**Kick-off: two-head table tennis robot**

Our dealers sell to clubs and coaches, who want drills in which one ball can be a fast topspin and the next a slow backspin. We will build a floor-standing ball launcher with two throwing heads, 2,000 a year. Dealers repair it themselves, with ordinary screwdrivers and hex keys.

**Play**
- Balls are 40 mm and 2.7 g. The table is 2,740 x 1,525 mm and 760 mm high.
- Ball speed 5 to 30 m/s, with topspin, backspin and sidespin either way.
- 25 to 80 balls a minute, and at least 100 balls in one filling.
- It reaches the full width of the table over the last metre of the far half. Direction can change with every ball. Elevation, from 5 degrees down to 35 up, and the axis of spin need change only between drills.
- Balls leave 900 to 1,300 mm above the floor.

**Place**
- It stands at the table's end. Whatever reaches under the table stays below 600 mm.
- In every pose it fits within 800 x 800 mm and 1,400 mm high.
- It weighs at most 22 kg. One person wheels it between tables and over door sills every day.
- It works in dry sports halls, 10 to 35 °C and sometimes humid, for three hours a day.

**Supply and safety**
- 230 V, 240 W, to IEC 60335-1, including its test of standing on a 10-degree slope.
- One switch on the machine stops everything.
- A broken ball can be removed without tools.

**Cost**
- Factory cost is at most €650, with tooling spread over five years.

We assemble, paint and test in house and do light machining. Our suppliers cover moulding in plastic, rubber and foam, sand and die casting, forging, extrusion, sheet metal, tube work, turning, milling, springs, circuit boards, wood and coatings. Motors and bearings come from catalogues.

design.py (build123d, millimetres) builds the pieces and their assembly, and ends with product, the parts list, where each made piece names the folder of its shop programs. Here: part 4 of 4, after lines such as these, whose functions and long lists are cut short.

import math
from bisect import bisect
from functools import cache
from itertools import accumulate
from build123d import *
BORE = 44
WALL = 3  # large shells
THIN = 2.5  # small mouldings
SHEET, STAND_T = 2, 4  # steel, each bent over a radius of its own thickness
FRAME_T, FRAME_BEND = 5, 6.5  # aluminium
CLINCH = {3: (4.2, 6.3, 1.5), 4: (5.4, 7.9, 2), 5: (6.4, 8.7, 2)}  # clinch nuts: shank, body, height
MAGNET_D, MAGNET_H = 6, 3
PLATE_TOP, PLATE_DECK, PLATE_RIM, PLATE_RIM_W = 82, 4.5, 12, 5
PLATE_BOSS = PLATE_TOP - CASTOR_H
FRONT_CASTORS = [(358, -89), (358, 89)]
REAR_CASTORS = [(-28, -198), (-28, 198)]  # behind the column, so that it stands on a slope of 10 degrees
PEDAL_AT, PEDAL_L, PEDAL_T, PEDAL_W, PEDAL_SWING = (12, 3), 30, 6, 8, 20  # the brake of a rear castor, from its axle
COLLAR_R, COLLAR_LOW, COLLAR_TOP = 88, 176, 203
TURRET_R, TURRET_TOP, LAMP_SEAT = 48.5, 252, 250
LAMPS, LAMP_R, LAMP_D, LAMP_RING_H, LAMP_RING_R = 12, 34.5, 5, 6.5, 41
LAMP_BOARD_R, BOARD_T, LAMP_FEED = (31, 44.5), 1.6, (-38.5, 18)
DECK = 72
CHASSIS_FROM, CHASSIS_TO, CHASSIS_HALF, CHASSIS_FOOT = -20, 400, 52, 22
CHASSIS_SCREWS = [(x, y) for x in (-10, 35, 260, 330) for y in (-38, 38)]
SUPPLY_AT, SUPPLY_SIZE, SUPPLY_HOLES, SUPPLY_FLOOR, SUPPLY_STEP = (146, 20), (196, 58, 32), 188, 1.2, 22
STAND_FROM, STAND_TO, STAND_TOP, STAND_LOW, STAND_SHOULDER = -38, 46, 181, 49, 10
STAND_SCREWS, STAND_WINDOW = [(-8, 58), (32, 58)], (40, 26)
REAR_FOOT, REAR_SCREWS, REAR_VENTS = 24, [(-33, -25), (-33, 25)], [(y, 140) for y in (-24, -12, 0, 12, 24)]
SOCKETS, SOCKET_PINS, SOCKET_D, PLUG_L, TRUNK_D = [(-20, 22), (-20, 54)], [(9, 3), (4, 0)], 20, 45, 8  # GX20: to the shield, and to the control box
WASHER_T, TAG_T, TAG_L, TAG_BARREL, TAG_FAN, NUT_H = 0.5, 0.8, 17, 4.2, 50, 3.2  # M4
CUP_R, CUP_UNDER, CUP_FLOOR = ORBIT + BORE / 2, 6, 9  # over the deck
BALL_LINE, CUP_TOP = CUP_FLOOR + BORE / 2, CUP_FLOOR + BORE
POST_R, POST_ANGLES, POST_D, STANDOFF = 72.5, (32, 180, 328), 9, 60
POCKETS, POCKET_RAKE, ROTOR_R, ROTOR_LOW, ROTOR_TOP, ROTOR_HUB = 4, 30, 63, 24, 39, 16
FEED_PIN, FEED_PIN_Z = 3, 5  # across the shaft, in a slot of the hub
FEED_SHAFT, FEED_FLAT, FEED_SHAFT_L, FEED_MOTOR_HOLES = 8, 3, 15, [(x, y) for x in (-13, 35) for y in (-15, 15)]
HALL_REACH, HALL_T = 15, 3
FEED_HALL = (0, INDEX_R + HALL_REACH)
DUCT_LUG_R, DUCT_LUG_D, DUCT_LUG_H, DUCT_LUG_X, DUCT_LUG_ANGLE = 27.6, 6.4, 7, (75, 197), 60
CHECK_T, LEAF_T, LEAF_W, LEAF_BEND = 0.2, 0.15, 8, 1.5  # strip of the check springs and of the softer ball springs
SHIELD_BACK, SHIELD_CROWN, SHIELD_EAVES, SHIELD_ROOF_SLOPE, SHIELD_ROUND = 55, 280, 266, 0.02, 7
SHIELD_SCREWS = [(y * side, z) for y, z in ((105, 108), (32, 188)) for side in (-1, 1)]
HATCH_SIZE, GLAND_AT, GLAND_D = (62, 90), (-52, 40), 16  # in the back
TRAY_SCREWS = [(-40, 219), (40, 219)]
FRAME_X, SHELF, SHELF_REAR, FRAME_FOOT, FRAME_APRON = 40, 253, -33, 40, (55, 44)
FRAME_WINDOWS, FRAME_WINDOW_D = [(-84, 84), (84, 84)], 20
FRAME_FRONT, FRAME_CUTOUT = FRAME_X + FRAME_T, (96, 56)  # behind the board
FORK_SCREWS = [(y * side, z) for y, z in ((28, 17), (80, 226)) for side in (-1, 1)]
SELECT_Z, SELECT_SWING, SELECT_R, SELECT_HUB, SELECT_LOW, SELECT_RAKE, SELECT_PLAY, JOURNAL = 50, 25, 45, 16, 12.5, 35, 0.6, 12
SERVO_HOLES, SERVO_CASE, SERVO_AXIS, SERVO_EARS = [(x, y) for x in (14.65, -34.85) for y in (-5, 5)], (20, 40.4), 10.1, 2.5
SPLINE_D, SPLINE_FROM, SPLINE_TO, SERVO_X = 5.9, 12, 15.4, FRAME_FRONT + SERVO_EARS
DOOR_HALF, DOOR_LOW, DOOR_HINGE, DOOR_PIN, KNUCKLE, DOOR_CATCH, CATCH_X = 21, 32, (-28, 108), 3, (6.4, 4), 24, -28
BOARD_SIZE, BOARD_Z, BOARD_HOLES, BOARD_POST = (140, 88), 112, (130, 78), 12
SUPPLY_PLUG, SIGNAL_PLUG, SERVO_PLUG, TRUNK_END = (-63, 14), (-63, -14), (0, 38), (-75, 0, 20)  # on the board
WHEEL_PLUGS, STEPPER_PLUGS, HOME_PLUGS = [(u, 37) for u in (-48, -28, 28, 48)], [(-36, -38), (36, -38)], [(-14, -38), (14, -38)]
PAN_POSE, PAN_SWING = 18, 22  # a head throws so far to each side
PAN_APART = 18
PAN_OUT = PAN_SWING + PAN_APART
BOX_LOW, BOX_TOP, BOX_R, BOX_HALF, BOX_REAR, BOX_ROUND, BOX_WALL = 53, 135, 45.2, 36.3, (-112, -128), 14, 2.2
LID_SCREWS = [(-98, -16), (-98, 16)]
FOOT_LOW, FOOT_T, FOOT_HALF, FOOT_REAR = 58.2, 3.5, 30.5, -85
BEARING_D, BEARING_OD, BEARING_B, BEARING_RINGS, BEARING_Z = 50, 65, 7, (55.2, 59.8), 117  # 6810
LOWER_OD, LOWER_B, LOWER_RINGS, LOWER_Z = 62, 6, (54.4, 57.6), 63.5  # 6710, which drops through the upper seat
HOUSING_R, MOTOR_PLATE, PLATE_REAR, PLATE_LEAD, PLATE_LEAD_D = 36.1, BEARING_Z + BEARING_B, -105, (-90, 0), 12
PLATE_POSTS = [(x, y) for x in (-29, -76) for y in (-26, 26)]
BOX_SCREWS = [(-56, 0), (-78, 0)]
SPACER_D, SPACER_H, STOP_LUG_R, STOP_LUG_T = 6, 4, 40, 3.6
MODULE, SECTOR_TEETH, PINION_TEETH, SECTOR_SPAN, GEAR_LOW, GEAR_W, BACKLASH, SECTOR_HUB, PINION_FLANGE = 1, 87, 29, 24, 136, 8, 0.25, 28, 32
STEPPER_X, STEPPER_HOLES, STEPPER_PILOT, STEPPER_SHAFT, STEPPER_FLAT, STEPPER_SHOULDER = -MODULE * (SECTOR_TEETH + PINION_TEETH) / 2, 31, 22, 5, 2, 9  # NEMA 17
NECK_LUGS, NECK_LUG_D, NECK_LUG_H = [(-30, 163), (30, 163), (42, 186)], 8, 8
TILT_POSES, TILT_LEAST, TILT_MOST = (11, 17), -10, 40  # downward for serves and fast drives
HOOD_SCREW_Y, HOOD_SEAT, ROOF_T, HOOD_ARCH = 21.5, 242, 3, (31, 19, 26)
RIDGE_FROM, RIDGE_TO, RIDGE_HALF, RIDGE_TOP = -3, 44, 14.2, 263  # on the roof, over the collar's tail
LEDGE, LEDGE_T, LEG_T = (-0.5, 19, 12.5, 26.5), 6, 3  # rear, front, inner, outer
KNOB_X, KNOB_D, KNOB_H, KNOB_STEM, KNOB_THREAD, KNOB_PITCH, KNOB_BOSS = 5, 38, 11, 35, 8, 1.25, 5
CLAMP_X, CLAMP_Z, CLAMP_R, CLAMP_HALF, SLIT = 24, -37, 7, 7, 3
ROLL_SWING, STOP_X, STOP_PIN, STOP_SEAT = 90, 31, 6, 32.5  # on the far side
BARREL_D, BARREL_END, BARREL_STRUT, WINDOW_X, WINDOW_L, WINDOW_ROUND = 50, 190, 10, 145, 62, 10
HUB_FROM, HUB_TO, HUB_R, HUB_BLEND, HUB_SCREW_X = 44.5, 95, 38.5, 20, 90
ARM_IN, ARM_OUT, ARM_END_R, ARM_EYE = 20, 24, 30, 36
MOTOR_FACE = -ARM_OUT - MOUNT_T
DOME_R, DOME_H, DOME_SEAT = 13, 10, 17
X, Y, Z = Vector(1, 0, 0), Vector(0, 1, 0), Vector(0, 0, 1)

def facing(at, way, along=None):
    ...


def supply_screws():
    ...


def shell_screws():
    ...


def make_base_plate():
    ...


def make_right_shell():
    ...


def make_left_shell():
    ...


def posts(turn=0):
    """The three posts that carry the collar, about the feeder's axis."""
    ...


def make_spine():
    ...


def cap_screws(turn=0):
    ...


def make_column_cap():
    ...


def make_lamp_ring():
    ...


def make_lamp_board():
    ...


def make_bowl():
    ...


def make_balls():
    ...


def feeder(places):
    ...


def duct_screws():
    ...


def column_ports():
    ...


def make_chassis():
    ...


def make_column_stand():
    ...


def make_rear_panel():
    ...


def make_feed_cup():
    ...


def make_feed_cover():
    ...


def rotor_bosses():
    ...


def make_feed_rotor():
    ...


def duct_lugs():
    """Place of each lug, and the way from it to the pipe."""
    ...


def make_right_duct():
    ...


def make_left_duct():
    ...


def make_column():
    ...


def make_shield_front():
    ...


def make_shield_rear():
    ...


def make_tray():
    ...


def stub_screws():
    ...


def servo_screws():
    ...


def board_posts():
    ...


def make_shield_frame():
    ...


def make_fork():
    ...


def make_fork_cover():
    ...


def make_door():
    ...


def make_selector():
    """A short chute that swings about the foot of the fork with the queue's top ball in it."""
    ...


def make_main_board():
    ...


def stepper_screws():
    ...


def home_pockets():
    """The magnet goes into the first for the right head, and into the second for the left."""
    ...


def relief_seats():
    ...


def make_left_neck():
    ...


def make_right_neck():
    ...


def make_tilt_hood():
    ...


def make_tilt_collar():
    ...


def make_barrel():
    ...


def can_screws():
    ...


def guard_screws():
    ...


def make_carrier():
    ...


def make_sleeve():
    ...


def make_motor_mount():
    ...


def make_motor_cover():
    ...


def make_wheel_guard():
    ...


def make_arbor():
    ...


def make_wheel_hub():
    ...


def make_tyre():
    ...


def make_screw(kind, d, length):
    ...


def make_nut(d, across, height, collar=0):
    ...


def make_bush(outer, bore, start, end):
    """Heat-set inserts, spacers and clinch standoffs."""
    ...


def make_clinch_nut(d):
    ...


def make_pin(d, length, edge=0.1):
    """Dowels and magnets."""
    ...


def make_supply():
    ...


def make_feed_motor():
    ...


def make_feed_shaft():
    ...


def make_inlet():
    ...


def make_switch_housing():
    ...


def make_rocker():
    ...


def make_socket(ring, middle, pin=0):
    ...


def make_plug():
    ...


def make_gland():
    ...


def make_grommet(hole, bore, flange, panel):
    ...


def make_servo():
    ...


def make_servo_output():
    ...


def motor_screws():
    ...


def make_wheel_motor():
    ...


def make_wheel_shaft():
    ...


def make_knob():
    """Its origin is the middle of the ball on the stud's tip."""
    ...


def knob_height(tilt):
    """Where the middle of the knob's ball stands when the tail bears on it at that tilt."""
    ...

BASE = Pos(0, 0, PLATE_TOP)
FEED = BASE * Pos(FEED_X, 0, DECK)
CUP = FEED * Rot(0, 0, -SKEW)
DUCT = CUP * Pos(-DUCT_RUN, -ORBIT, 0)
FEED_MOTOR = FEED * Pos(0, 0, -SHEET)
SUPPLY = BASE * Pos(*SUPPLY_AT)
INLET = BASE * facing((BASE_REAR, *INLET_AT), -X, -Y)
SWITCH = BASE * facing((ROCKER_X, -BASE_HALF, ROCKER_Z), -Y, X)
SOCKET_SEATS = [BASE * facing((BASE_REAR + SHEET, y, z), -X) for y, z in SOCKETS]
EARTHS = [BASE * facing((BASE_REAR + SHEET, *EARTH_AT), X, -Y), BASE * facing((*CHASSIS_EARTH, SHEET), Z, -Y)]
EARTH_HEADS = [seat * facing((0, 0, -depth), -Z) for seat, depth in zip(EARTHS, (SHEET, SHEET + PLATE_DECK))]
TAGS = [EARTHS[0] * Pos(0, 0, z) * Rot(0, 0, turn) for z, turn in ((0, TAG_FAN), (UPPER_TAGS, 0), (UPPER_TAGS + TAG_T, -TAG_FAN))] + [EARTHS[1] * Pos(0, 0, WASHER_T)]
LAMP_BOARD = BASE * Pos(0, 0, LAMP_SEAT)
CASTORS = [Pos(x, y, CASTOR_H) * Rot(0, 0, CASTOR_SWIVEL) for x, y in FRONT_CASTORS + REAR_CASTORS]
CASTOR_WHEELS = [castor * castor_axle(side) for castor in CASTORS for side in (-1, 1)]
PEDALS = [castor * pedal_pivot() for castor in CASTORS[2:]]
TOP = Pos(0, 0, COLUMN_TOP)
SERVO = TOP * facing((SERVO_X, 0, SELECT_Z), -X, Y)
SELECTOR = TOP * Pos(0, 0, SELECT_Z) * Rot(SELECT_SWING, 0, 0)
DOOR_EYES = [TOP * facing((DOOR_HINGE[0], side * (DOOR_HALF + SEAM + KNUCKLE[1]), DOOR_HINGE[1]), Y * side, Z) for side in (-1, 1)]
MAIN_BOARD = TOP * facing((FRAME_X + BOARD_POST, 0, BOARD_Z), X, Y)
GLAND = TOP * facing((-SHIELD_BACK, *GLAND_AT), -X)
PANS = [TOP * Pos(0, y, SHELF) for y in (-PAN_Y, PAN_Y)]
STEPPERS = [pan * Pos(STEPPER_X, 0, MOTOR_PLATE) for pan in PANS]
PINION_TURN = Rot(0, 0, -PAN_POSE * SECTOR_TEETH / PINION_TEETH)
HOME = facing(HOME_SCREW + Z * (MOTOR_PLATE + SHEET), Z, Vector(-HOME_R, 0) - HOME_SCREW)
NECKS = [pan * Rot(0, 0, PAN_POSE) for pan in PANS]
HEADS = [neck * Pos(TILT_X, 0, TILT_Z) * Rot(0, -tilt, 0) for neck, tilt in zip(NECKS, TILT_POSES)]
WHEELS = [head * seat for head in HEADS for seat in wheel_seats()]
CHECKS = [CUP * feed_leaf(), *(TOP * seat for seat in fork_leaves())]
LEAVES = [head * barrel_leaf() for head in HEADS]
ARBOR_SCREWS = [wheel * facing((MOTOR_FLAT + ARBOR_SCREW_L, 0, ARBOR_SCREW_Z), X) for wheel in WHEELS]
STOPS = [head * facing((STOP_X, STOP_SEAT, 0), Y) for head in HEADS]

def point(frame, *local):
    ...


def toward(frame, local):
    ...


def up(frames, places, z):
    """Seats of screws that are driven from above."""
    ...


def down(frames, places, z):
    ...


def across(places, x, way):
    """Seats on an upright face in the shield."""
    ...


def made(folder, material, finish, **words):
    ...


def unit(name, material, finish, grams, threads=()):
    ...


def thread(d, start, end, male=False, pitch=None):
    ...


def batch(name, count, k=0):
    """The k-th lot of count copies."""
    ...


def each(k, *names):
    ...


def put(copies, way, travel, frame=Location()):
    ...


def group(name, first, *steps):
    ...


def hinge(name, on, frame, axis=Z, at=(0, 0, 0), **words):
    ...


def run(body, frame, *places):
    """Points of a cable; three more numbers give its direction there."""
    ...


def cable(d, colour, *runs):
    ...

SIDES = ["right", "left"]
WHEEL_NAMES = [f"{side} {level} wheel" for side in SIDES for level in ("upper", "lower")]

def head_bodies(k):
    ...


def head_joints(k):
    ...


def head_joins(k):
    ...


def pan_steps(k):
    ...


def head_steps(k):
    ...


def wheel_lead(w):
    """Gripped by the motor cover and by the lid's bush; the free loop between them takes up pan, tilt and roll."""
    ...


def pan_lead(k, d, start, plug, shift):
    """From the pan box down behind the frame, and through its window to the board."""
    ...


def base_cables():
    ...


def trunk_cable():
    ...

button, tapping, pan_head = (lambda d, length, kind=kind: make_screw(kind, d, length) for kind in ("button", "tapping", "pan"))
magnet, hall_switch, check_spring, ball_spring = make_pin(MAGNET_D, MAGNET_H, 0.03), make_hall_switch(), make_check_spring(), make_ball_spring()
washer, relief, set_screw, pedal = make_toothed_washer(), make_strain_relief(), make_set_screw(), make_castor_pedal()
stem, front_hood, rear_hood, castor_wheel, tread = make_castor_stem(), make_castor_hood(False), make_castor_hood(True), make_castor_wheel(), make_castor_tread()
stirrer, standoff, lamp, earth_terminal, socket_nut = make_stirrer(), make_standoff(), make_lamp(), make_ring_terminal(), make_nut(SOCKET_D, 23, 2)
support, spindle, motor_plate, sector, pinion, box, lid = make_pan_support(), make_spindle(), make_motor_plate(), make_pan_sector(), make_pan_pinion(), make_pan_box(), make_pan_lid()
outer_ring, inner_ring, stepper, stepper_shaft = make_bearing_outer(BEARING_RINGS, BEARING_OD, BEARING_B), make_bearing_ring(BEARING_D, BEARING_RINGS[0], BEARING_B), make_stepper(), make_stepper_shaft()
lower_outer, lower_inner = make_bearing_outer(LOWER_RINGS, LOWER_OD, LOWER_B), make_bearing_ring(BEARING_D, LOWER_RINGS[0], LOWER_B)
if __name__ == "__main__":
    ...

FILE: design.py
    left_neck, right_neck, hood, knob, collar, barrel, carrier, sleeve = make_left_neck(), make_right_neck(), make_tilt_hood(), make_knob(), make_tilt_collar(), make_barrel(), make_carrier(), make_sleeve()
    mount, motor, motor_shaft, motor_cover, guard, arbor, hub, tyre = make_motor_mount(), make_wheel_motor(), make_wheel_shaft(), make_motor_cover(), make_wheel_guard(), make_arbor(), make_wheel_hub(), make_tyre()
    hood_screws = [(KNOB_X, -HOOD_SCREW_Y), (KNOB_X, HOOD_SCREW_Y)]
    assembly = Compound(children=[
        BASE * make_base_plate(),  # Base plate-1
        *[place * stem for place in CASTORS[:2]],  # Front castor stem
        *[place * stem for place in CASTORS[2:]],  # Rear castor stem
        *[place * pedal for place in PEDALS],  # Rear castor pedal
        *[place * front_hood for place in CASTORS[:2]],  # Front castor hood
        *[place * rear_hood for place in CASTORS[2:]],  # Rear castor hood
        *[place * castor_wheel for place in CASTOR_WHEELS[:4]],  # Front castor wheel
        *[place * castor_wheel for place in CASTOR_WHEELS[4:]],  # Rear castor wheel
        *[place * tread for place in CASTOR_WHEELS[:4]],  # Front castor tread
        *[place * tread for place in CASTOR_WHEELS[4:]],  # Rear castor tread
        SUPPLY * make_supply(),  # Power supply-1
        *[place * button(4, 8) for place in up([BASE], supply_screws(), SUPPLY_FLOOR)],  # Supply screw
        BASE * make_chassis(),  # Chassis-1
        *[place * make_clinch_nut(5) for place in up([BASE], CHASSIS_SCREWS, SHEET)],  # Chassis nut
        *[place * button(5, 10) for place in down([BASE], CHASSIS_SCREWS, -PLATE_DECK)],  # Chassis screw
        FEED_MOTOR * make_feed_motor(),  # Feed motor-1
        CUP * Pos(0, 0, -SHEET) * make_feed_shaft(),  # Feed shaft-1
        CUP * facing((0, -ROTOR_HUB / 2, FEED_PIN_Z), Y) * make_pin(FEED_PIN, ROTOR_HUB),  # Feed pin-1
        *[place * button(4, 6) for place in up([FEED], FEED_MOTOR_HOLES, 0)],  # Feed motor screw
        *[place * hall_switch for place in [FEED * facing(FEED_HALL, Z, -Y), *(pan * HOME for pan in PANS)]],  # Hall switch
        FEED * facing((*FEED_HALL, -SHEET), -Z) * make_clinch_nut(3),  # Index switch nut-1
        FEED * Pos(*FEED_HALL, HALL_T) * pan_head(3, 8),  # Index switch screw-1
        CUP * make_feed_cup(),  # Feed cup-1
        CUP * make_feed_rotor(),  # Feed rotor-1
        *[place * magnet for place in up([CUP], rotor_bosses(), CUP_FLOOR + 1)],  # Index magnet
        *[CUP * facing((x, y, ROTOR_TOP), Z, (x, y, 0)) * stirrer for x, y in rotor_bosses()[::2]],  # Stirrer
        CUP * make_feed_cover(),  # Feed cover-1
        *[place * check_spring for place in CHECKS],  # Check spring
        *[place * Pos(0, 0, CHECK_T) * tapping(2.9, 6.5) for place in CHECKS],  # Spring screw
        *[place * standoff for place in up([FEED], posts(), CUP_TOP + WALL) + up([BASE], cap_screws(), STAND_TOP)],  # Standoff
        *[place * make_screw("cap", 4, 65) for place in down([FEED], posts(), -SHEET)],  # Cup screw
        DUCT * make_left_duct(),  # Left duct-1
        DUCT * make_right_duct(),  # Right duct-1
        *[DUCT * facing(at - Y * DUCT_LUG_H, -Y) * tapping(2.9, 13) for at, _ in duct_lugs()],  # Duct screw
        *[place * make_clinch_nut(4) for place in down([BASE], duct_screws(), DECK - SHEET)],  # Duct foot nut
        *[place * button(4, 8) for place in up([BASE], duct_screws(), DECK + WALL)],  # Duct foot screw
        BASE * make_column_stand(),  # Column stand-1
        *[BASE * facing((x, side * (CHASSIS_HALF - SHEET), z), Y * -side) * make_clinch_nut(5) for side in (-1, 1) for x, z in STAND_SCREWS],  # Stand nut
        *[BASE * facing((x, side * (CHASSIS_HALF + STAND_T), z), Y * side) * button(5, 10) for side in (-1, 1) for x, z in STAND_SCREWS],  # Stand screw
        *[place * button(4, 10) for place in down([BASE], cap_screws(), STAND_TOP - STAND_T)],  # Standoff screw
        BASE * Pos(0, 0, STAND_TOP) * make_column(),  # Column-1
        *[place * button(4, 16) for place in down([BASE], column_ports(), STAND_TOP - STAND_T) + up([TOP], column_ports(), FRAME_T)],  # Column screw
        BASE * make_rear_panel(),  # Rear panel-1
        *[place * make_clinch_nut(4) for place in up([BASE], REAR_SCREWS, SHEET)],  # Panel nut
        *[place * button(4, 10) for place in down([BASE], REAR_SCREWS, -PLATE_DECK)],  # Panel screw
        INLET * make_inlet(),  # Mains inlet-1
        SOCKET_SEATS[0] * make_socket(*SOCKET_PINS[0]),  # Trunk socket-1
        SOCKET_SEATS[0] * Pos(0, 0, SHEET) * socket_nut,  # Trunk socket nut-1
        SOCKET_SEATS[1] * make_socket(*SOCKET_PINS[1], pin=2),  # Control socket-1
        SOCKET_SEATS[1] * Pos(0, 0, SHEET) * socket_nut,  # Control socket nut-1
        SOCKET_SEATS[0] * Pos(0, 0, 1) * make_plug(),  # Plug-1
        EARTH_HEADS[0] * Pos(0, 0, WASHER_T) * button(4, 16),  # Panel earth screw-1
        EARTH_HEADS[1] * Pos(0, 0, WASHER_T) * button(4, 16),  # Chassis earth screw-1
        *[place * washer for place in [EARTH_HEADS[0], EARTHS[1], EARTH_HEADS[1]]],  # Toothed washer
        *[place * earth_terminal for place in TAGS],  # Earth terminal
        TAGS[0] * Pos(0, 0, TAG_T) * make_nut(4, 7, NUT_H),  # Incoming earth nut-1
        *[place * Pos(0, 0, TAG_T) * make_nut(4, 7, NUT_H, 1.8) for place in TAGS[2:]],  # Earth nut
        BASE * make_right_shell(),  # Right shell-1
        BASE * make_left_shell(),  # Left shell-1
        *[place * tapping(4.2, 16) for place in down([BASE], shell_screws(), -PLATE_DECK)],  # Shell screw
        SWITCH * make_switch_housing(),  # Mains switch-1
        SWITCH * make_rocker(),  # Rocker-1
        BASE * make_spine(),  # Spine-1
        BASE * Pos(0, 0, COLLAR_TOP) * make_bowl(),  # Bowl-1
        *[place * button(4, 25) for place in up([BASE], feeder(posts()), COLLAR_TOP + WALL)],  # Bowl screw
        BASE * Pos(0, 0, COLLAR_TOP) * make_balls(),  # Balls-1
        BASE * make_column_cap(),  # Column cap-1
        LAMP_BOARD * make_lamp_board(),  # Lamp board-1
        *[LAMP_BOARD * Rot(0, 0, (k + 0.5) * 360 / LAMPS) * Pos(LAMP_R, 0, BOARD_T) * lamp for k in range(LAMPS)],  # Lamp
        *[place * button(4, 16) for place in up([LAMP_BOARD], cap_screws(), BOARD_T)],  # Cap screw
        BASE * Pos(0, 0, TURRET_TOP) * make_lamp_ring(),  # Lamp ring-1
        TOP * make_shield_frame(),  # Shield frame-1
        *[place * make_grommet(FRAME_WINDOW_D, 15, 23, FRAME_T) for place in across(FRAME_WINDOWS, FRAME_FRONT, X)],  # Frame grommet
        TOP * make_fork(),  # Fork-1
        *[place * tapping(4.2, 16) for place in across(FORK_SCREWS, FRAME_FRONT, X) + across(FORK_SCREWS, -BORE / 2 - THIN, -X)],  # Fork screw
        TOP * make_fork_cover(),  # Fork cover-1
        TOP * make_door(),  # Door-1
        DOOR_EYES[0] * make_screw("cap", DOOR_PIN, 55),  # Door screw-1
        DOOR_EYES[1] * make_nut(DOOR_PIN, 5.5, 2.4, 1.6),  # Door nut-1
        *[TOP * facing((CATCH_X, 0, DOOR_CATCH), way) * magnet for way in (X, -X)],  # Door magnet
        SELECTOR * make_selector(),  # Selector-1
        SELECTOR * facing((SERVO_X - SPLINE_TO - THIN, 0, 0), -X) * pan_head(3, 6),  # Selector screw-1
        SERVO * make_servo(),  # Servo-1
        SERVO * make_servo_output(),  # Servo output-1
        *[place * button(4, 8) for place in across(servo_screws(), SERVO_X, X)],  # Servo screw
        *[place * make_bush(CLINCH[3][0], 3, 0, BOARD_POST) for place in across(board_posts(), FRAME_X, X)],  # Board post
        MAIN_BOARD * make_main_board(),  # Main board-1
        *[place * pan_head(3, 6) for place in across(board_posts(), FRAME_X + BOARD_POST + BOARD_T, X)],  # Board screw
        TOP * make_shield_front(),  # Shield front-1
        TOP * make_shield_rear(),  # Shield rear-1
        *[place * tapping(4.2, 19) for place in across(SHIELD_SCREWS, FRAME_X - WALL, -X)],  # Shield screw
        GLAND * make_gland(),  # Gland-1
        GLAND * facing((0, 0, -WALL), -Z) * make_nut(GLAND_D, 24, 8),  # Gland nut-1
        TOP * make_tray(),  # Tray-1
        *[place * button(5, 10) for place in across(TRAY_SCREWS, -SHIELD_BACK - SHEET, -X)],  # Tray screw
        *[place * support for place in PANS],  # Pan support
        *[place * tapping(4.2, 19) for place in down(PANS, stub_screws(), -FRAME_T)],  # Support screw
        *[place * Pos(0, 0, BEARING_Z) * outer_ring for place in PANS],  # Bearing outer ring
        *[place * Pos(0, 0, BEARING_Z) * inner_ring for place in PANS],  # Bearing inner ring
        *[place * Pos(0, 0, LOWER_Z) * lower_outer for place in PANS],  # Lower bearing outer ring
        *[place * Pos(0, 0, LOWER_Z) * lower_inner for place in PANS],  # Lower bearing inner ring
        *[place * spindle for place in NECKS],  # Spindle
        *[place * motor_plate for place in PANS],  # Motor plate
        *[place * make_clinch_nut(3) for place in down(PANS, LID_SCREWS, MOTOR_PLATE)],  # Lid nut
        *[place * tapping(2.9, 13) for place in up(PANS, PLATE_POSTS[2:], MOTOR_PLATE + SHEET)],  # Motor plate screw
        *[place * make_bush(SPACER_D, 3.2, 0, SPACER_H) for place in up(PANS, PLATE_POSTS[:2], MOTOR_PLATE + SHEET)],  # Pan stop
        *[place * tapping(2.9, 16) for place in up(PANS, PLATE_POSTS[:2], MOTOR_PLATE + SHEET + SPACER_H)],  # Pan stop screw
        *[place * make_grommet(PLATE_LEAD_D, 8, 16, SHEET) for place in up(PANS, [PLATE_LEAD], MOTOR_PLATE + SHEET)],  # Plate grommet
        *[place * stepper for place in STEPPERS],  # Stepper
        *[place * PINION_TURN * stepper_shaft for place in STEPPERS],  # Stepper shaft
        *[place * pan_head(3, 6) for place in up(PANS, stepper_screws()[:3], MOTOR_PLATE + SHEET)],  # Stepper screw
        *[place * HOME * Pos(0, 0, HALL_T) * pan_head(3, 8) for place in PANS],  # Home switch screw
        *[place * PINION_TURN * Pos(0, 0, GEAR_LOW - MOTOR_PLATE) * pinion for place in STEPPERS],  # Pan pinion
        *[place * sector for place in NECKS],  # Pan sector
        *[place * Pos(x, y, GEAR_LOW - MAGNET_H) * magnet for place, (x, y) in zip(NECKS, home_pockets())],  # Home magnet
        *[place * box for place in PANS],  # Pan box
        *[place * tapping(4.2, 13) for place in down(PANS, BOX_SCREWS, FOOT_LOW - BOX_WALL)],  # Box screw
        *[place * lid for place in PANS],  # Pan lid
        *[place * pan_head(3, 6) for place in up(PANS, LID_SCREWS, MOTOR_PLATE + SHEET + BOX_WALL)],  # Lid screw
        *[place * seat * relief for place in PANS for seat in relief_seats()],  # Strain relief
        *[place * left_neck for place in NECKS],  # Left neck
        *[place * right_neck for place in NECKS],  # Right neck
        *[place * facing((x, -NECK_LUG_H, z), -Y) * tapping(2.9, 16) for place in NECKS for x, z in NECK_LUGS],  # Neck screw
        *[place * hood for place in NECKS],  # Tilt hood
        *[place * make_bush(5, 4, -LEDGE_T, 0) for place in up(NECKS, hood_screws, HOOD_SEAT)],  # Hood insert
        *[place * button(4, 8) for place in up(NECKS, hood_screws, HOOD_SEAT + THIN)],  # Hood screw
        *[place * Pos(KNOB_X, 0, RIDGE_TOP + KNOB_BOSS) * make_bush(KNOB_THREAD + 1, KNOB_THREAD, -ROOF_T - KNOB_BOSS, 0) for place in NECKS],  # Knob insert
        *[place * Pos(KNOB_X, 0, knob_height(tilt)) * knob for place, tilt in zip(NECKS, TILT_POSES)],  # Knob
        *[place * collar for place in HEADS],  # Tilt collar
        *[place * make_bush(STOP_PIN + 1, STOP_PIN, -7, 0) for place in STOPS],  # Stop insert
        *[place * button(STOP_PIN, 10) for place in STOPS],  # Stop screw
        *[place * facing((CLAMP_X, -CLAMP_HALF, CLAMP_Z), -Y) * button(4, 20) for place in HEADS],  # Clamp screw
        *[place * facing((CLAMP_X, CLAMP_HALF, CLAMP_Z), Y, Z) * make_nut(4, 7, 3.2, 1.8) for place in HEADS],  # Clamp nut
        *[place * barrel for place in HEADS],  # Barrel
        *[place * sleeve for place in HEADS],  # Sleeve
        *[place * carrier for place in HEADS],  # Carrier
        *[place * facing((HUB_SCREW_X, side * HUB_R, 0), Y * side) * button(3, 16) for place in HEADS for side in (-1, 1)],  # Hub screw
        *[place * ball_spring for place in LEAVES],  # Ball spring
        *[place * Pos(0, 0, LEAF_T) * pan_head(3, 6) for place in LEAVES],  # Barrel spring screw
        *[place * mount for place in WHEELS],  # Motor mount
        *[place * Pos(0, 0, MOTOR_FACE) * motor for place in WHEELS],  # Wheel motor
        *[place * Pos(0, 0, MOTOR_FACE) * motor_shaft for place in WHEELS],  # Wheel shaft
        *[place * pan_head(3, 6) for place in up(WHEELS, motor_screws(), -ARM_OUT)],  # Motor screw
        *[place * motor_cover for place in WHEELS],  # Motor cover
        *[place * tapping(2.9, 13) for place in down(WHEELS, can_screws(), MOTOR_FACE - THIN)],  # Motor cover screw
        *[place * arbor for place in WHEELS],  # Arbor
        *[place * set_screw for place in ARBOR_SCREWS],  # Arbor screw
        *[place * hub for place in WHEELS],  # Wheel hub
        *[place * tyre for place in WHEELS],  # Tyre
        *[place * Pos(0, 0, DOME_SEAT) * button(4, 12) for place in WHEELS],  # Wheel screw
        *[place * guard for place in WHEELS],  # Wheel guard
        *[place * tapping(2.9, 13) for place in down(WHEELS, guard_screws(), MOTOR_FACE)],  # Guard screw
    ])

    CHAMPAGNE, BLACK, NYLON, STEEL, ALUMINIUM, POM = "#b9ad92 paint", "#1b1a1c plastic", "PA6-GF30", "steel DC01", "aluminium 6063-T6", "acetal (POM)"
    FEED_MOTOR_NAME, STEPPER_NAME = "worm gear motor 5840, 24 V, 30 rpm, 1.8 N m, D shaft 8 with cross hole", "stepper motor NEMA 17, 48 long, 1.2 A, 0.55 N m, D shaft 5"
    WHEEL_MOTOR_NAME, SERVO_NAME = "brushed DC motor RS-540, 24 V, 9000 rpm, 0.028 N m, D shaft 3.175", "servo, standard size, 5 V, 0.4 N m, 25-tooth spline"
    BEARING_NAME, SWITCH_NAME = "thin section bearing 50 x 65 x 7, radial, 6.1 kN", "lit rocker switch 32 x 15, cut-out 29.5 x 12, 1-pole, 15 A, 230 V"
    LOWER_BEARING_NAME = "thin section bearing 6710, 50 x 62 x 6, radial, 2.7 kN"
    CASTOR_NAMES = {"Front": "twin-wheel castor 50 with PU treads, stem M8 x 15, 40 kg", "Rear": "twin-wheel castor 50 with brake and PU treads, stem M8 x 15, 40 kg"}
    SOCKET_NAMES = {"Trunk": "aviation panel socket GX20-12, 12 pins, 250 V, 5 A", "Control": "aviation panel socket GX20-4, 4 pins, 250 V, 10 A"}
    STANDARD = {  # the machine screws of heads, motors and selector carry a thread-locking patch
        "ISO7045 M3x6": ["Board screw", "Selector screw", "Stepper screw", "Lid screw", "Barrel spring screw", "Motor screw"],
        "ISO7045 M3x8": ["Index switch screw", "Home switch screw"],
        "ISO4026 M3x5": ["Arbor screw"],
        "ISO7380 M3x16": ["Hub screw"],
        "ISO7380 M4x6": ["Feed motor screw"],
        "ISO7380 M4x8": ["Duct foot screw", "Hood screw", "Servo screw", "Supply screw"],
        "ISO7380 M4x10": ["Standoff screw", "Panel screw"],
        "ISO7380 M4x12": ["Wheel screw"],
        "ISO7380 M4x16": ["Column screw", "Cap screw", "Panel earth screw", "Chassis earth screw"],
        "ISO7380 M4x20": ["Clamp screw"],
        "ISO7380 M4x25": ["Bowl screw"],
        "ISO7380 M5x10": ["Chassis screw", "Stand screw", "Tray screw"],
        "ISO7380 M6x10": ["Stop screw"],
        "ISO4762 M3x55": ["Door screw"],
        "ISO4762 M4x65": ["Cup screw"],
        "TAPPING 2.9x6.5": ["Spring screw"],
        "TAPPING 2.9x13": ["Duct screw", "Motor plate screw", "Motor cover screw", "Guard screw"],
        "TAPPING 2.9x16": ["Neck screw", "Pan stop screw"],
        "TAPPING 4.2x13": ["Box screw"],
        "TAPPING 4.2x16": ["Shell screw", "Fork screw"],
        "TAPPING 4.2x19": ["Shield screw", "Support screw"],
        "ISO10511 M3": ["Door nut"],
        "ISO10511 M4": ["Earth nut", "Clamp nut"],
        "ISO4032 M4": ["Incoming earth nut"],
        "ISO4035 M16x1.5": ["Gland nut"],
        "CLINCH M3": ["Index switch nut", "Lid nut"],
        "CLINCH M4": ["Duct foot nut", "Panel nut"],
        "CLINCH M5": ["Chassis nut", "Stand nut"],
        "STANDOFF M3x12": ["Board post"],
        "INSERT M4x6": ["Hood insert"],
        "INSERT M6x7": ["Stop insert"],
        "INSERT M8x8": ["Knob insert"],
        "ISO2338 3x16": ["Feed pin"],
        "MAGNET 6x3": ["Index magnet", "Door magnet", "Home magnet"],
    }
    clinched = [("Chassis nut", len(CHASSIS_SCREWS), "Chassis-1"), ("Stand nut", 4, "Chassis-1"), ("Duct foot nut", 2, "Chassis-1"), ("Index switch nut", 1, "Chassis-1"), ("Panel nut", 2, "Rear panel-1"), ("Board post", 4, "Shield frame-1")]
    castor_ends = [(f"{end} castor", k) for end in ("Front", "Rear") for k in range(2)]

    product = {
        "name": "Two-head table tennis robot",
        "yearly": 2000,
        "pieces": {
            "Base plate": made("base_plate", "cast iron", "#5a4e48 paint", threads=[thread(8, (x, y, -PLATE_BOSS), (x, y, 0)) for x, y in FRONT_CASTORS + REAR_CASTORS] + [thread(4, (x, y, 0), (x, y, -PLATE_DECK)) for x, y in supply_screws()]),
            "Chassis": made("chassis", STEEL, "zinc steel"),
            "Column stand": made("column_stand", "mild steel S235", "zinc steel"),
            "Rear panel": made("rear_panel", STEEL, "black paint"),
            "Right shell": made("right_shell", "ABS V0", CHAMPAGNE),
            "Left shell": made("left_shell", "ABS V0", CHAMPAGNE),
            "Spine": made("spine", "ABS", "#2b2420 plastic"),
            "Column cap": made("column_cap", "ABS", "#2b2420 plastic"),
            "Lamp board": made("lamp_board", "FR4", "green plastic"),
            "Lamp ring": made("lamp_ring", "ABS", "#8e8ca0 paint"),
            "Bowl": made("bowl", "ABS", CHAMPAGNE),
            "Feed cup": made("feed_cup", "ABS", BLACK),
            "Feed cover": made("feed_cover", "ABS", BLACK),
            "Feed rotor": made("feed_rotor", "PC", "clear"),
            "Stirrer": made("stirrer", "stainless steel 304", "stainless steel"),
            "Check spring": made("check_spring", "stainless spring steel 301", "stainless steel", flexible=True),  # a pawl: it stands free until a ball lifts it
            "Ball spring": made("ball_spring", "stainless spring steel 301", "stainless steel", flexible=True),
            "Left duct": made("left_duct", "ABS", BLACK),
            "Right duct": made("right_duct", "ABS", BLACK),
            "Column": made("column", ALUMINIUM, "aluminium"),
            "Shield frame": made("shield_frame", "aluminium 5052-H32", "aluminium"),
            "Fork": made("fork", "PC", "clear"),
            "Fork cover": made("fork_cover", "PC", "clear"),
            "Door": made("door", "PC", "clear"),
            "Selector": made("selector", POM, "white plastic"),
            "Main board": made("main_board", "FR4", "green plastic"),
            "Shield front": made("shield_front", "ABS", CHAMPAGNE),
            "Shield rear": made("shield_rear", "ABS", CHAMPAGNE),
            "Tray": made("tray", "aluminium 5052-H32", "#c3c5d0 paint"),
            "Pan support": made("pan_support", "PBT-GF30", "#2b2420 plastic"),  # it doesn't swell in damp air, so the bearings stay tight
            "Spindle": made("spindle", "aluminium 6061-T6", "aluminium"),
            "Motor plate": made("motor_plate", STEEL, "zinc steel"),
            "Pan sector": made("pan_sector", POM, "black plastic"),
            "Pan pinion": made("pan_pinion", "PA6", "white plastic"),
            "Pan box": made("pan_box", "ABS", CHAMPAGNE),
            "Pan lid": made("pan_lid", "ABS", CHAMPAGNE),
            "Left neck": made("left_neck", NYLON, BLACK),
            "Right neck": made("right_neck", NYLON, BLACK),
            "Tilt hood": made("tilt_hood", NYLON, "#3c4650 plastic"),
            "Tilt collar": made("tilt_collar", NYLON, BLACK),
            "Barrel": made("barrel", "aluminium 6061-T6", "aluminium"),
            "Sleeve": made("sleeve", "ABS", BLACK),
            "Carrier": made("carrier", NYLON, CHAMPAGNE),
            "Motor mount": made("motor_mount", NYLON, BLACK),
            "Motor cover": made("motor_cover", "ABS", BLACK),
            "Wheel guard": made("wheel_guard", "PC", "#4a6a9c clear"),
            "Arbor": made("arbor", "brass C360", "brass"),
            "Wheel hub": made("wheel_hub", NYLON, BLACK),
            "Tyre": made("tyre", "foam", "black rubber"),
            "Balls": unit("table tennis balls 40+, a bowlful", "abs", "white plastic", 300) | {"prop": True},
            **{f"{end} castor stem": unit(name, "zinc steel", "zinc steel", 18.1, [thread(8, (0, 0, 0), (0, 0, 15), male=True)]) for end, name in CASTOR_NAMES.items()},
            **{f"{end} castor {part}": unit(name, material, finish, grams) for end, name in CASTOR_NAMES.items() for part, material, finish, grams in (("hood", "pa6", "#a39d92 plastic", 30.6), ("wheel", "pa6", "#a39d92 plastic", 9.3), ("tread", "polyurethane", "#2b2420 plastic", 8))},
            "Rear castor pedal": unit(CASTOR_NAMES["Rear"], "pa6", "#2b2420 plastic", 2.4),
            "Power supply": unit("slim enclosed power supply 24 V 240 W, 10 A, overload protected, 196 x 58 x 32", "aluminium", "aluminium", 520),
            "Mains inlet": unit("IEC appliance inlet C14, 10 A, with fuse, snap-in, 2 mm panel", "pa6", "black plastic", 17),
            "Mains switch": unit(SWITCH_NAME, "pa66", "black plastic", 5),
            "Rocker": unit(SWITCH_NAME, "pc", "#e0451f plastic", 1.5),
            "Earth terminal": unit("bare crimp ring tag for M4, 1.5 mm2", "copper", "tin", 1),
            "Toothed washer": unit("toothed lock washer DIN 6797 A, 4.3", "spring steel", "zinc steel", 0.1),
            "Strain relief": unit("strain relief bush for an 8 x 7.3 hole and a 3.8 round cord", "pa66", "black plastic", 0.5),

            **{f"{use} socket": unit(name, "zinc alloy, nickel plated", "nickel", 19, [thread(SOCKET_D, (0, 0, 0), (0, 0, 13), True, 1)]) for use, name in SOCKET_NAMES.items()},
            **{f"{use} socket nut": unit(name, "brass, nickel plated", "nickel", 2.4, [thread(SOCKET_D, (0, 0, 0), (0, 0, 2), pitch=1)]) for use, name in SOCKET_NAMES.items()},
            "Plug": unit("GX aviation plug GX20-12, 12 contacts, 8 mm cable, 250 V, 5 A", "zinc alloy, nickel plated", "nickel", 42, [thread(SOCKET_D, (0, 0, 3.5), (0, 0, 12), pitch=1)]),
            "Gland": {"bought": "GLAND M16", "finish": "black plastic"},
            "Frame grommet": unit("slit rubber grommet for a 20 mm hole, 20 x 15, 5 mm panel", "rubber", "black rubber", 2.5) | {"flexible": True},
            "Plate grommet": unit("slit rubber grommet for a 12 mm hole, 12 x 8, 2 mm panel", "rubber", "black rubber", 1) | {"flexible": True},
            "Lamp": {"bought": "LED 5", "finish": "#2f4bff plastic"},
            "Standoff": unit("hexagon standoff M4 x 60, female both ends", "brass", "brass", 19, [thread(4, (0, 0, z), (0, 0, z + 10)) for z in (0, STANDOFF - 10)]),
            "Pan stop": unit("aluminium round spacer M3 x 4, plain, outside 6", "aluminium", "aluminium", 0.22),
            "Hall switch": unit("Hall switch with screw ear, 5 V, open collector", "pbt", "black plastic", 2),
            "Feed motor": unit(FEED_MOTOR_NAME, "zinc alloy", "zinc alloy", 390, [thread(4, (x, y, 0), (x, y, -6)) for x, y in FEED_MOTOR_HOLES]),
            "Feed shaft": unit(FEED_MOTOR_NAME, "steel", "steel", 18.7),
            "Servo": unit(SERVO_NAME, "pa6, glass-filled", "black plastic", 38.8),
            "Servo output": unit(SERVO_NAME, "brass", "brass", 1.1, [thread(3, (0, 0, SPLINE_TO), (0, 0, SPLINE_TO - 5))]),
            "Bearing outer ring": unit(BEARING_NAME, "bearing steel", "ground steel", 30.5),
            "Bearing inner ring": unit(BEARING_NAME, "bearing steel", "ground steel", 20.7),
            "Lower bearing outer ring": unit(LOWER_BEARING_NAME, "bearing steel", "ground steel", 20),
            "Lower bearing inner ring": unit(LOWER_BEARING_NAME, "bearing steel", "ground steel", 14),
            "Stepper": unit(STEPPER_NAME, "laminated steel", "black paint", 360, [thread(3, (x - STEPPER_X, y, 0), (x - STEPPER_X, y, -4.5)) for x, y in stepper_screws()]),
            "Stepper shaft": unit(STEPPER_NAME, "stainless steel 303", "ground steel", 4.1),
            "Wheel motor": unit(WHEEL_MOTOR_NAME, "steel", "zinc steel", 158.4, [thread(3, (x, y, 0), (x, y, -3)) for x, y in motor_screws()]),
            "Wheel shaft": unit(WHEEL_MOTOR_NAME, "steel", "steel", 1),
            "Knob": unit("knurled aluminium knob 38 with ball-ended stud M8 x 35", "aluminium", "aluminium", 45, [thread(KNOB_THREAD, (0, 0, 0), (0, 0, KNOB_STEM - KNOB_THREAD / 2), male=True)]),
            **{name: {"bought": size} for size, names in STANDARD.items() for name in names},
        },
        "bodies": {
            "frame": ["Base plate-1"],
            "feed": ["Feed shaft-1", "Feed pin-1", "Feed rotor-1", *batch("Index magnet", POCKETS), *batch("Stirrer", 2)],
            "selector": ["Servo output-1", "Selector-1", "Selector screw-1"],
            "door": ["Door-1", "Door magnet-2"],
            **head_bodies(0),
            **head_bodies(1),
            **{f"castor {n + 1}": each(k, f"{end} hood") for n, (end, k) in enumerate(castor_ends)},
            **{f"castor brake {k + 1}": each(k, "Rear castor pedal") for k in range(2)},
            **{f"castor wheel {2 * n + s + 1}": each(2 * k + s, f"{end} wheel", f"{end} tread") for n, (end, k) in enumerate(castor_ends) for s in range(2)},
        },
        "joins": [
            *([copy, holder, "press"] for name, count, holder in clinched for copy in batch(name, count)),  # the sheet flows into their undercuts
            *([copy, "Feed rotor-1", "glue"] for copy in batch("Index magnet", POCKETS) + batch("Stirrer", 2)),
            *([copy, "Lamp board-1", "solder"] for copy in batch("Lamp", LAMPS)),
            ["Balls-1", "Bowl-1", "rests"],
            ["Feed rotor-1", "Feed shaft-1", "press"],
            ["Feed pin-1", "Feed shaft-1", "press"],
            ["Mains inlet-1", "Rear panel-1", "snap"],
            ["Mains switch-1", "Right shell-1", "snap"],
            ["Lamp ring-1", "Column cap-1", "press"],
            ["Selector-1", "Servo output-1", "press"],  # on the spline, under its screw
            ["Door magnet-1", "Fork cover-1", "glue"],
            ["Door magnet-2", "Door-1", "glue"],
            *head_joins(0),
            *head_joins(1),
        ],
        "joints": [
            hinge("feed", "frame", FEED, -Z),
            hinge("selector", "frame", SELECTOR, X, range=[-2 * SELECT_SWING, 0]),
            hinge("door", "frame", TOP, Y, (DOOR_HINGE[0], 0, DOOR_HINGE[1]), range=[0, 90], holds_by=["Door magnet-1", "Door magnet-2"]),
            *head_joints(0),
            *head_joints(1),
            *(hinge(f"castor {n + 1}", "frame", place) for n, place in enumerate(CASTORS)),
            *(hinge(f"castor wheel {n + 1}", f"castor {n // 2 + 1}", place) for n, place in enumerate(CASTOR_WHEELS)),
            *(hinge(f"castor brake {k + 1}", f"castor {k + 3}", place, Y, range=[0, PEDAL_SWING], holds_by=each(k, "Rear castor pedal", "Rear castor hood")) for k, place in enumerate(PEDALS)),
        ],
        "stops": [
            {"joint": "door", "at": 0, "between": ["Door-1", "Fork cover-1"]},
            {"joint": "door", "at": 90, "between": ["Door-1", "Shield rear-1"]},
            *({"joint": f"{side} tilt", "at": TILT_LEAST - TILT_POSES[k], "between": each(k, "Tilt collar", "Tilt hood")} for k, side in enumerate(SIDES)),
            *({"joint": f"{side} roll", "at": end, "between": each(k, "Barrel", "Stop screw")} for k, side in enumerate(SIDES) for end in (-ROLL_SWING, ROLL_SWING)),
            *({"joint": f"castor brake {k + 1}", "at": end, "between": each(k, "Rear castor pedal", "Rear castor hood")} for k in range(2) for end in (0, PEDAL_SWING)),
        ],
        "couples": [{"follows": f"{side} pinion", "drive": f"{side} pan", "ratio": -SECTOR_TEETH / PINION_TEETH, "between": each(k, "Pan pinion", "Pan sector")} for k, side in enumerate(SIDES)],
        "followers": [{"joint": f"{side} tilt", "between": each(k, "Tilt collar", "Knob"), "toward": -1} for k, side in enumerate(SIDES)],
        "drives": [
            {"joint": "feed", "by": ["Feed motor-1", "Feed shaft-1"], "rated": 1.8, "peak": 1.8, "speed": 180, "brake": False},  # the current limit caps it, and the worm locks itself
            {"joint": "selector", "by": ["Servo-1", "Servo output-1"], "rated": 0.13, "peak": 0.4, "speed": 300, "brake": False},
            *({"joint": f"{side} pan", "by": each(k, "Stepper", "Stepper shaft"), "rated": 0.8, "peak": 1.5, "speed": 150, "brake": False} for k, side in enumerate(SIDES)),
            *({"joint": name, "by": each(w, "Wheel motor", "Wheel shaft"), "rated": 0.028, "peak": 0.037, "speed": 9000 * 6, "brake": False} for w, name in enumerate(WHEEL_NAMES)),  # the peak is what the bridge's 1.85 A give
        ],
        "tools": [{"on": f"Barrel-{k + 1}", "at": point(head, BARREL_END, 0, 0), "payload_kg": 0.0027} for k, head in enumerate(HEADS)],
        # 230 V, 1.3 A: fused inlet, rocker (cuts all drives), supply.
        # Earth: the inlet's wire has a tag and a nut of its own on the rear panel's stud; two more tags there lead to the supply and to the stud of plate and chassis.
        # Each wire has its own tag. The studs' seats are masked and stay bare, and toothed washers bite them.
        # 24 V, 10 A: from the supply over two pins a pole of the GX20 plug and the trunk cable (2 x 1.0 and 8 x 0.25 mm2) to the main board's 10 A fuse.
        # It carries 7.9 A with all drives at their rating, and 9.3 A with all at their limit: wheels 7.4, feed 0.9, steppers 0.7, 5 V and lamps 0.3. The controller caps the total at 8.5 A.
        # 5 V, 1 A: the board's converter, for the controller, servo, Hall switches and the link to the control box.
        # Wheel motors (1.5 A): a bridge each, which limits it to 1.85 A; the controller reads the shunt, and stops wheels and feed after 4 s at the limit.
        # Their leads (2 x 0.25 mm2) have a keyed plug at the board and two unlike push-on receptacles at the motor; these pass the lid's hole.
        # Steppers (1.2 A a phase): a chopper module each, by the four-core leads; home switches by the thin leads beside them.
        # Feed motor: a like bridge that limits it to 0.9 A, back down the trunk cable, as is the index switch's signal; at a jam the controller backs it off by half a pocket.
        # The leads of the Hall switches and the servo have three cores, that of the lamps two.
        # Servo: a timer output, by its own lead. Lamps: 24 V behind a 0.1 A fuse on the board, down the trunk cable. No drive has a brake, and there is no fan or emergency stop.
        "cables": [
            *base_cables(),
            trunk_cable(),
            *(cable(d, colour, run("frame", MAIN_BOARD, TRUNK_END, bend, (*plug, 8))) for d, colour, bend, plug in ((4, "red", (SUPPLY_PLUG[0] - 5, SUPPLY_PLUG[1] - 2, 16), SUPPLY_PLUG), (4, "grey", (SIGNAL_PLUG[0] - 3, -4, 18), SIGNAL_PLUG))),  # the trunk's cores, from the end of its sheath
            *(wheel_lead(w) for w in range(4)),
            *(pan_lead(k, 4, [(STEPPER_X, -21.2, MOTOR_PLATE - 24, 0, -1, -1), (STEPPER_X + 4, -28, MOTOR_PLATE - 39), (STEPPER_X + 12, -19, FOOT_LOW + 13)], STEPPER_PLUGS[k], -1.7) for k in range(2)),
            *(pan_lead(k, 3, [(*point(HOME, -5, 0, 1.5), *toward(HOME, -X)), (STEPPER_X - 10, 24, MOTOR_PLATE + 9), (*PLATE_LEAD, MOTOR_PLATE + 5, 0, 0, -1), (*PLATE_LEAD, FOOT_LOW + 30, 0, 0, -1), (STEPPER_X - 22, 11, FOOT_LOW + 13), (STEPPER_X + 2, 13, FOOT_LOW + 12)], HOME_PLUGS[k], 2.1) for k in range(2)),
            cable(3, "black", run("frame", SERVO, (SERVO_AXIS, 0, -22.7, 1, 0, 0)), run("frame", MAIN_BOARD, (22, -44, 20, 0, 1, 0), (6, 20, 23), (*SERVO_PLUG, 9, 0, 0, -1))),
        ],
        "order": [
            {"put": ["Base plate-1"]},
            put("Power supply-1", Z, 20),
            put(batch("Supply screw", 2), Z, 20),
            group("rotor", "Feed rotor-1", put(batch("Index magnet", POCKETS), -Z, 15)),
            group("duct", "Left duct-1", put("Right duct-1", -Y, 20, DUCT), put(batch("Duct screw", 6), -Y, 35, DUCT)),
            group("column", "Column stand-1", put("Column-1", Z, 20), put(batch("Column screw", 4), -Z, 25), put(batch("Standoff", 3, 1), Z, 20), put(batch("Standoff screw", 3), -Z, 20)),
            group(
                "feeder",
                "Chassis-1",
                put(batch("Chassis nut", len(CHASSIS_SCREWS)), Z, 10),
                put(batch("Stand nut", 2), Y, 10),
                put(batch("Stand nut", 2, 1), -Y, 10),
                put(batch("Duct foot nut", 2) + ["Index switch nut-1"], -Z, 10),
                put(["Feed motor-1", "Feed shaft-1"], -Z, 95),
                put(batch("Feed motor screw", 4), Z, 20),
                put("Hall switch-1", Z, 20),
                put("Index switch screw-1", Z, 20),
                put("Feed pin-1", Y, 25, CUP),
                put("Feed cup-1", Z, 25),
                put("@rotor", Z, 60),
                put("Feed cover-1", Z, 20),
                put(batch("Stirrer", 2), Z, 45),
                put("Check spring-1", Z, 30),
                put("Spring screw-1", Z, 15),
                put(batch("Cup screw", 3), -Z, 70),
                put(batch("Standoff", 3), Z, 15),
                put("@duct", Z, 65),
                put(batch("Duct foot screw", 2), Z, 20),
            ),
            put("@feeder", Z, 40),
            put(batch("Chassis screw", len(CHASSIS_SCREWS)), -Z, 25),
            put("Toothed washer-3", -Z, 25),
            put("Chassis earth screw-1", -Z, 25),
            put("Toothed washer-2", Z, 80),
            {"put": ["Earth terminal-4"], "path": [[0, 0, 15], [-45, 0, 0]]},
            put("Earth nut-2", Z, 80),
            put("@column", Z, 135),
            put(batch("Stand screw", 2), -Y, 15),
            put(batch("Stand screw", 2, 1), Y, 15),
            group(
                "panel",
                "Rear panel-1",
                put(batch("Panel nut", 2), Z, 10),
                put("Mains inlet-1", -X, 40),
                put(each(0, "Trunk socket", "Control socket"), X, 20),
                put(each(0, "Trunk socket nut", "Control socket nut"), -X, 20),
                put("Toothed washer-1", -X, 20),
                put("Panel earth screw-1", -X, 20),
                *(put(copy, X, 20) for copy in ("Earth terminal-1", "Incoming earth nut-1", "Earth terminal-2", "Earth terminal-3", "Earth nut-1")),
            ),
            put("@panel", -X, 45),
            put(batch("Panel screw", 2), -Z, 20),
            group("right shell", "Right shell-1", put(["Mains switch-1", "Rocker-1"], -Y, 25)),
            put("@right shell", -Y, 70),
            put("Left shell-1", Y, 70),
            put(batch("Shell screw", 8), -Z, 30),
            *(put(each(k, f"{end} stem", f"{end} hood") + batch(f"{end} wheel", 2, k) + batch(f"{end} tread", 2, k) + each(k, f"{end} pedal") * (end == "Rear castor"), -Z, 25) for end, k in castor_ends),
            put("Spine-1", Z, 210),
            put("Column cap-1", Z, 315),
            group("lamps", "Lamp board-1", put(batch("Lamp", LAMPS), Z, 10)),
            put("@lamps", Z, 250),
            put(batch("Cap screw", 3), Z, 25),
            put("Lamp ring-1", Z, 250),
            put("Bowl-1", Z, 30),
            put(batch("Bowl screw", 3), Z, 30),
            group("frame", "Shield frame-1", put(batch("Board post", 4), -X, 20), put(batch("Frame grommet", 2), X, 12)),
            put("@frame", Z, 20),
            put(batch("Column screw", 4, 1), Z, 25),
            *pan_steps(0),
            *pan_steps(1),
            put("Fork-1", -X, 95),
            put(batch("Fork screw", 4), X, 25),
            put(["Servo-1", "Servo output-1"], X, 25),
            put(batch("Servo screw", 4), X, 35),
            put("Selector-1", -X, 65),
            put("Selector screw-1", -X, 65),
            group("door", "Door-1", put("Door magnet-2", X, 15)),
            group("fork cover", "Fork cover-1", put("Door magnet-1", -X, 10), put("@door", -X, 15), put("Door screw-1", -Y, 60), put("Door nut-1", Y, 15), put(["Check spring-2", "Check spring-3"], -X, 30), put(["Spring screw-2", "Spring screw-3"], -X, 15)),
            put("@fork cover", -X, 55),
            put(batch("Fork screw", 4, 1), -X, 25),
            put("Main board-1", X, 30),
            put(batch("Board screw", 4), X, 15),
            *head_steps(0),
            *head_steps(1),
            group("shield rear", "Shield rear-1", put("Gland-1", -X, 15), put("Gland nut-1", X, 15)),
            put("@shield rear", -X, 100),
            put("Shield front-1", X, 80),
            put(batch("Shield screw", 4), -X, 115),
            put("Tray-1", -X, 20),
            put(batch("Tray screw", 2), -X, 15),
            put("Plug-1", -X, 20),
            put("Balls-1", Z, 160),
        ],
        "show": [
            {"move": {"right pan": -PAN_APART / 2 - PAN_POSE, "left pan": PAN_APART / 2 - PAN_POSE, "right knob": 2880, "left knob": -1440, "right roll": 45, "left roll": -30}, "seconds": 1.2},
            *(
                {"move": {**move, **{name: 720 * (2 * shot + half) for name in WHEEL_NAMES}}, "seconds": 0.6, "steady": True}
                for shot, right in enumerate([-PAN_OUT, 0, -6, PAN_SWING], 1)
                for half, move in ((-1, {"selector": -2 * SELECT_SWING * (shot % 2), "right pan": right - PAN_POSE, "left pan": right + PAN_APART - PAN_POSE}), (0, {"feed": shot * 360 / POCKETS}))
            ),
        ],
        "spec": {"grams": 17400, "volts": 230, "watts": 240},
    }
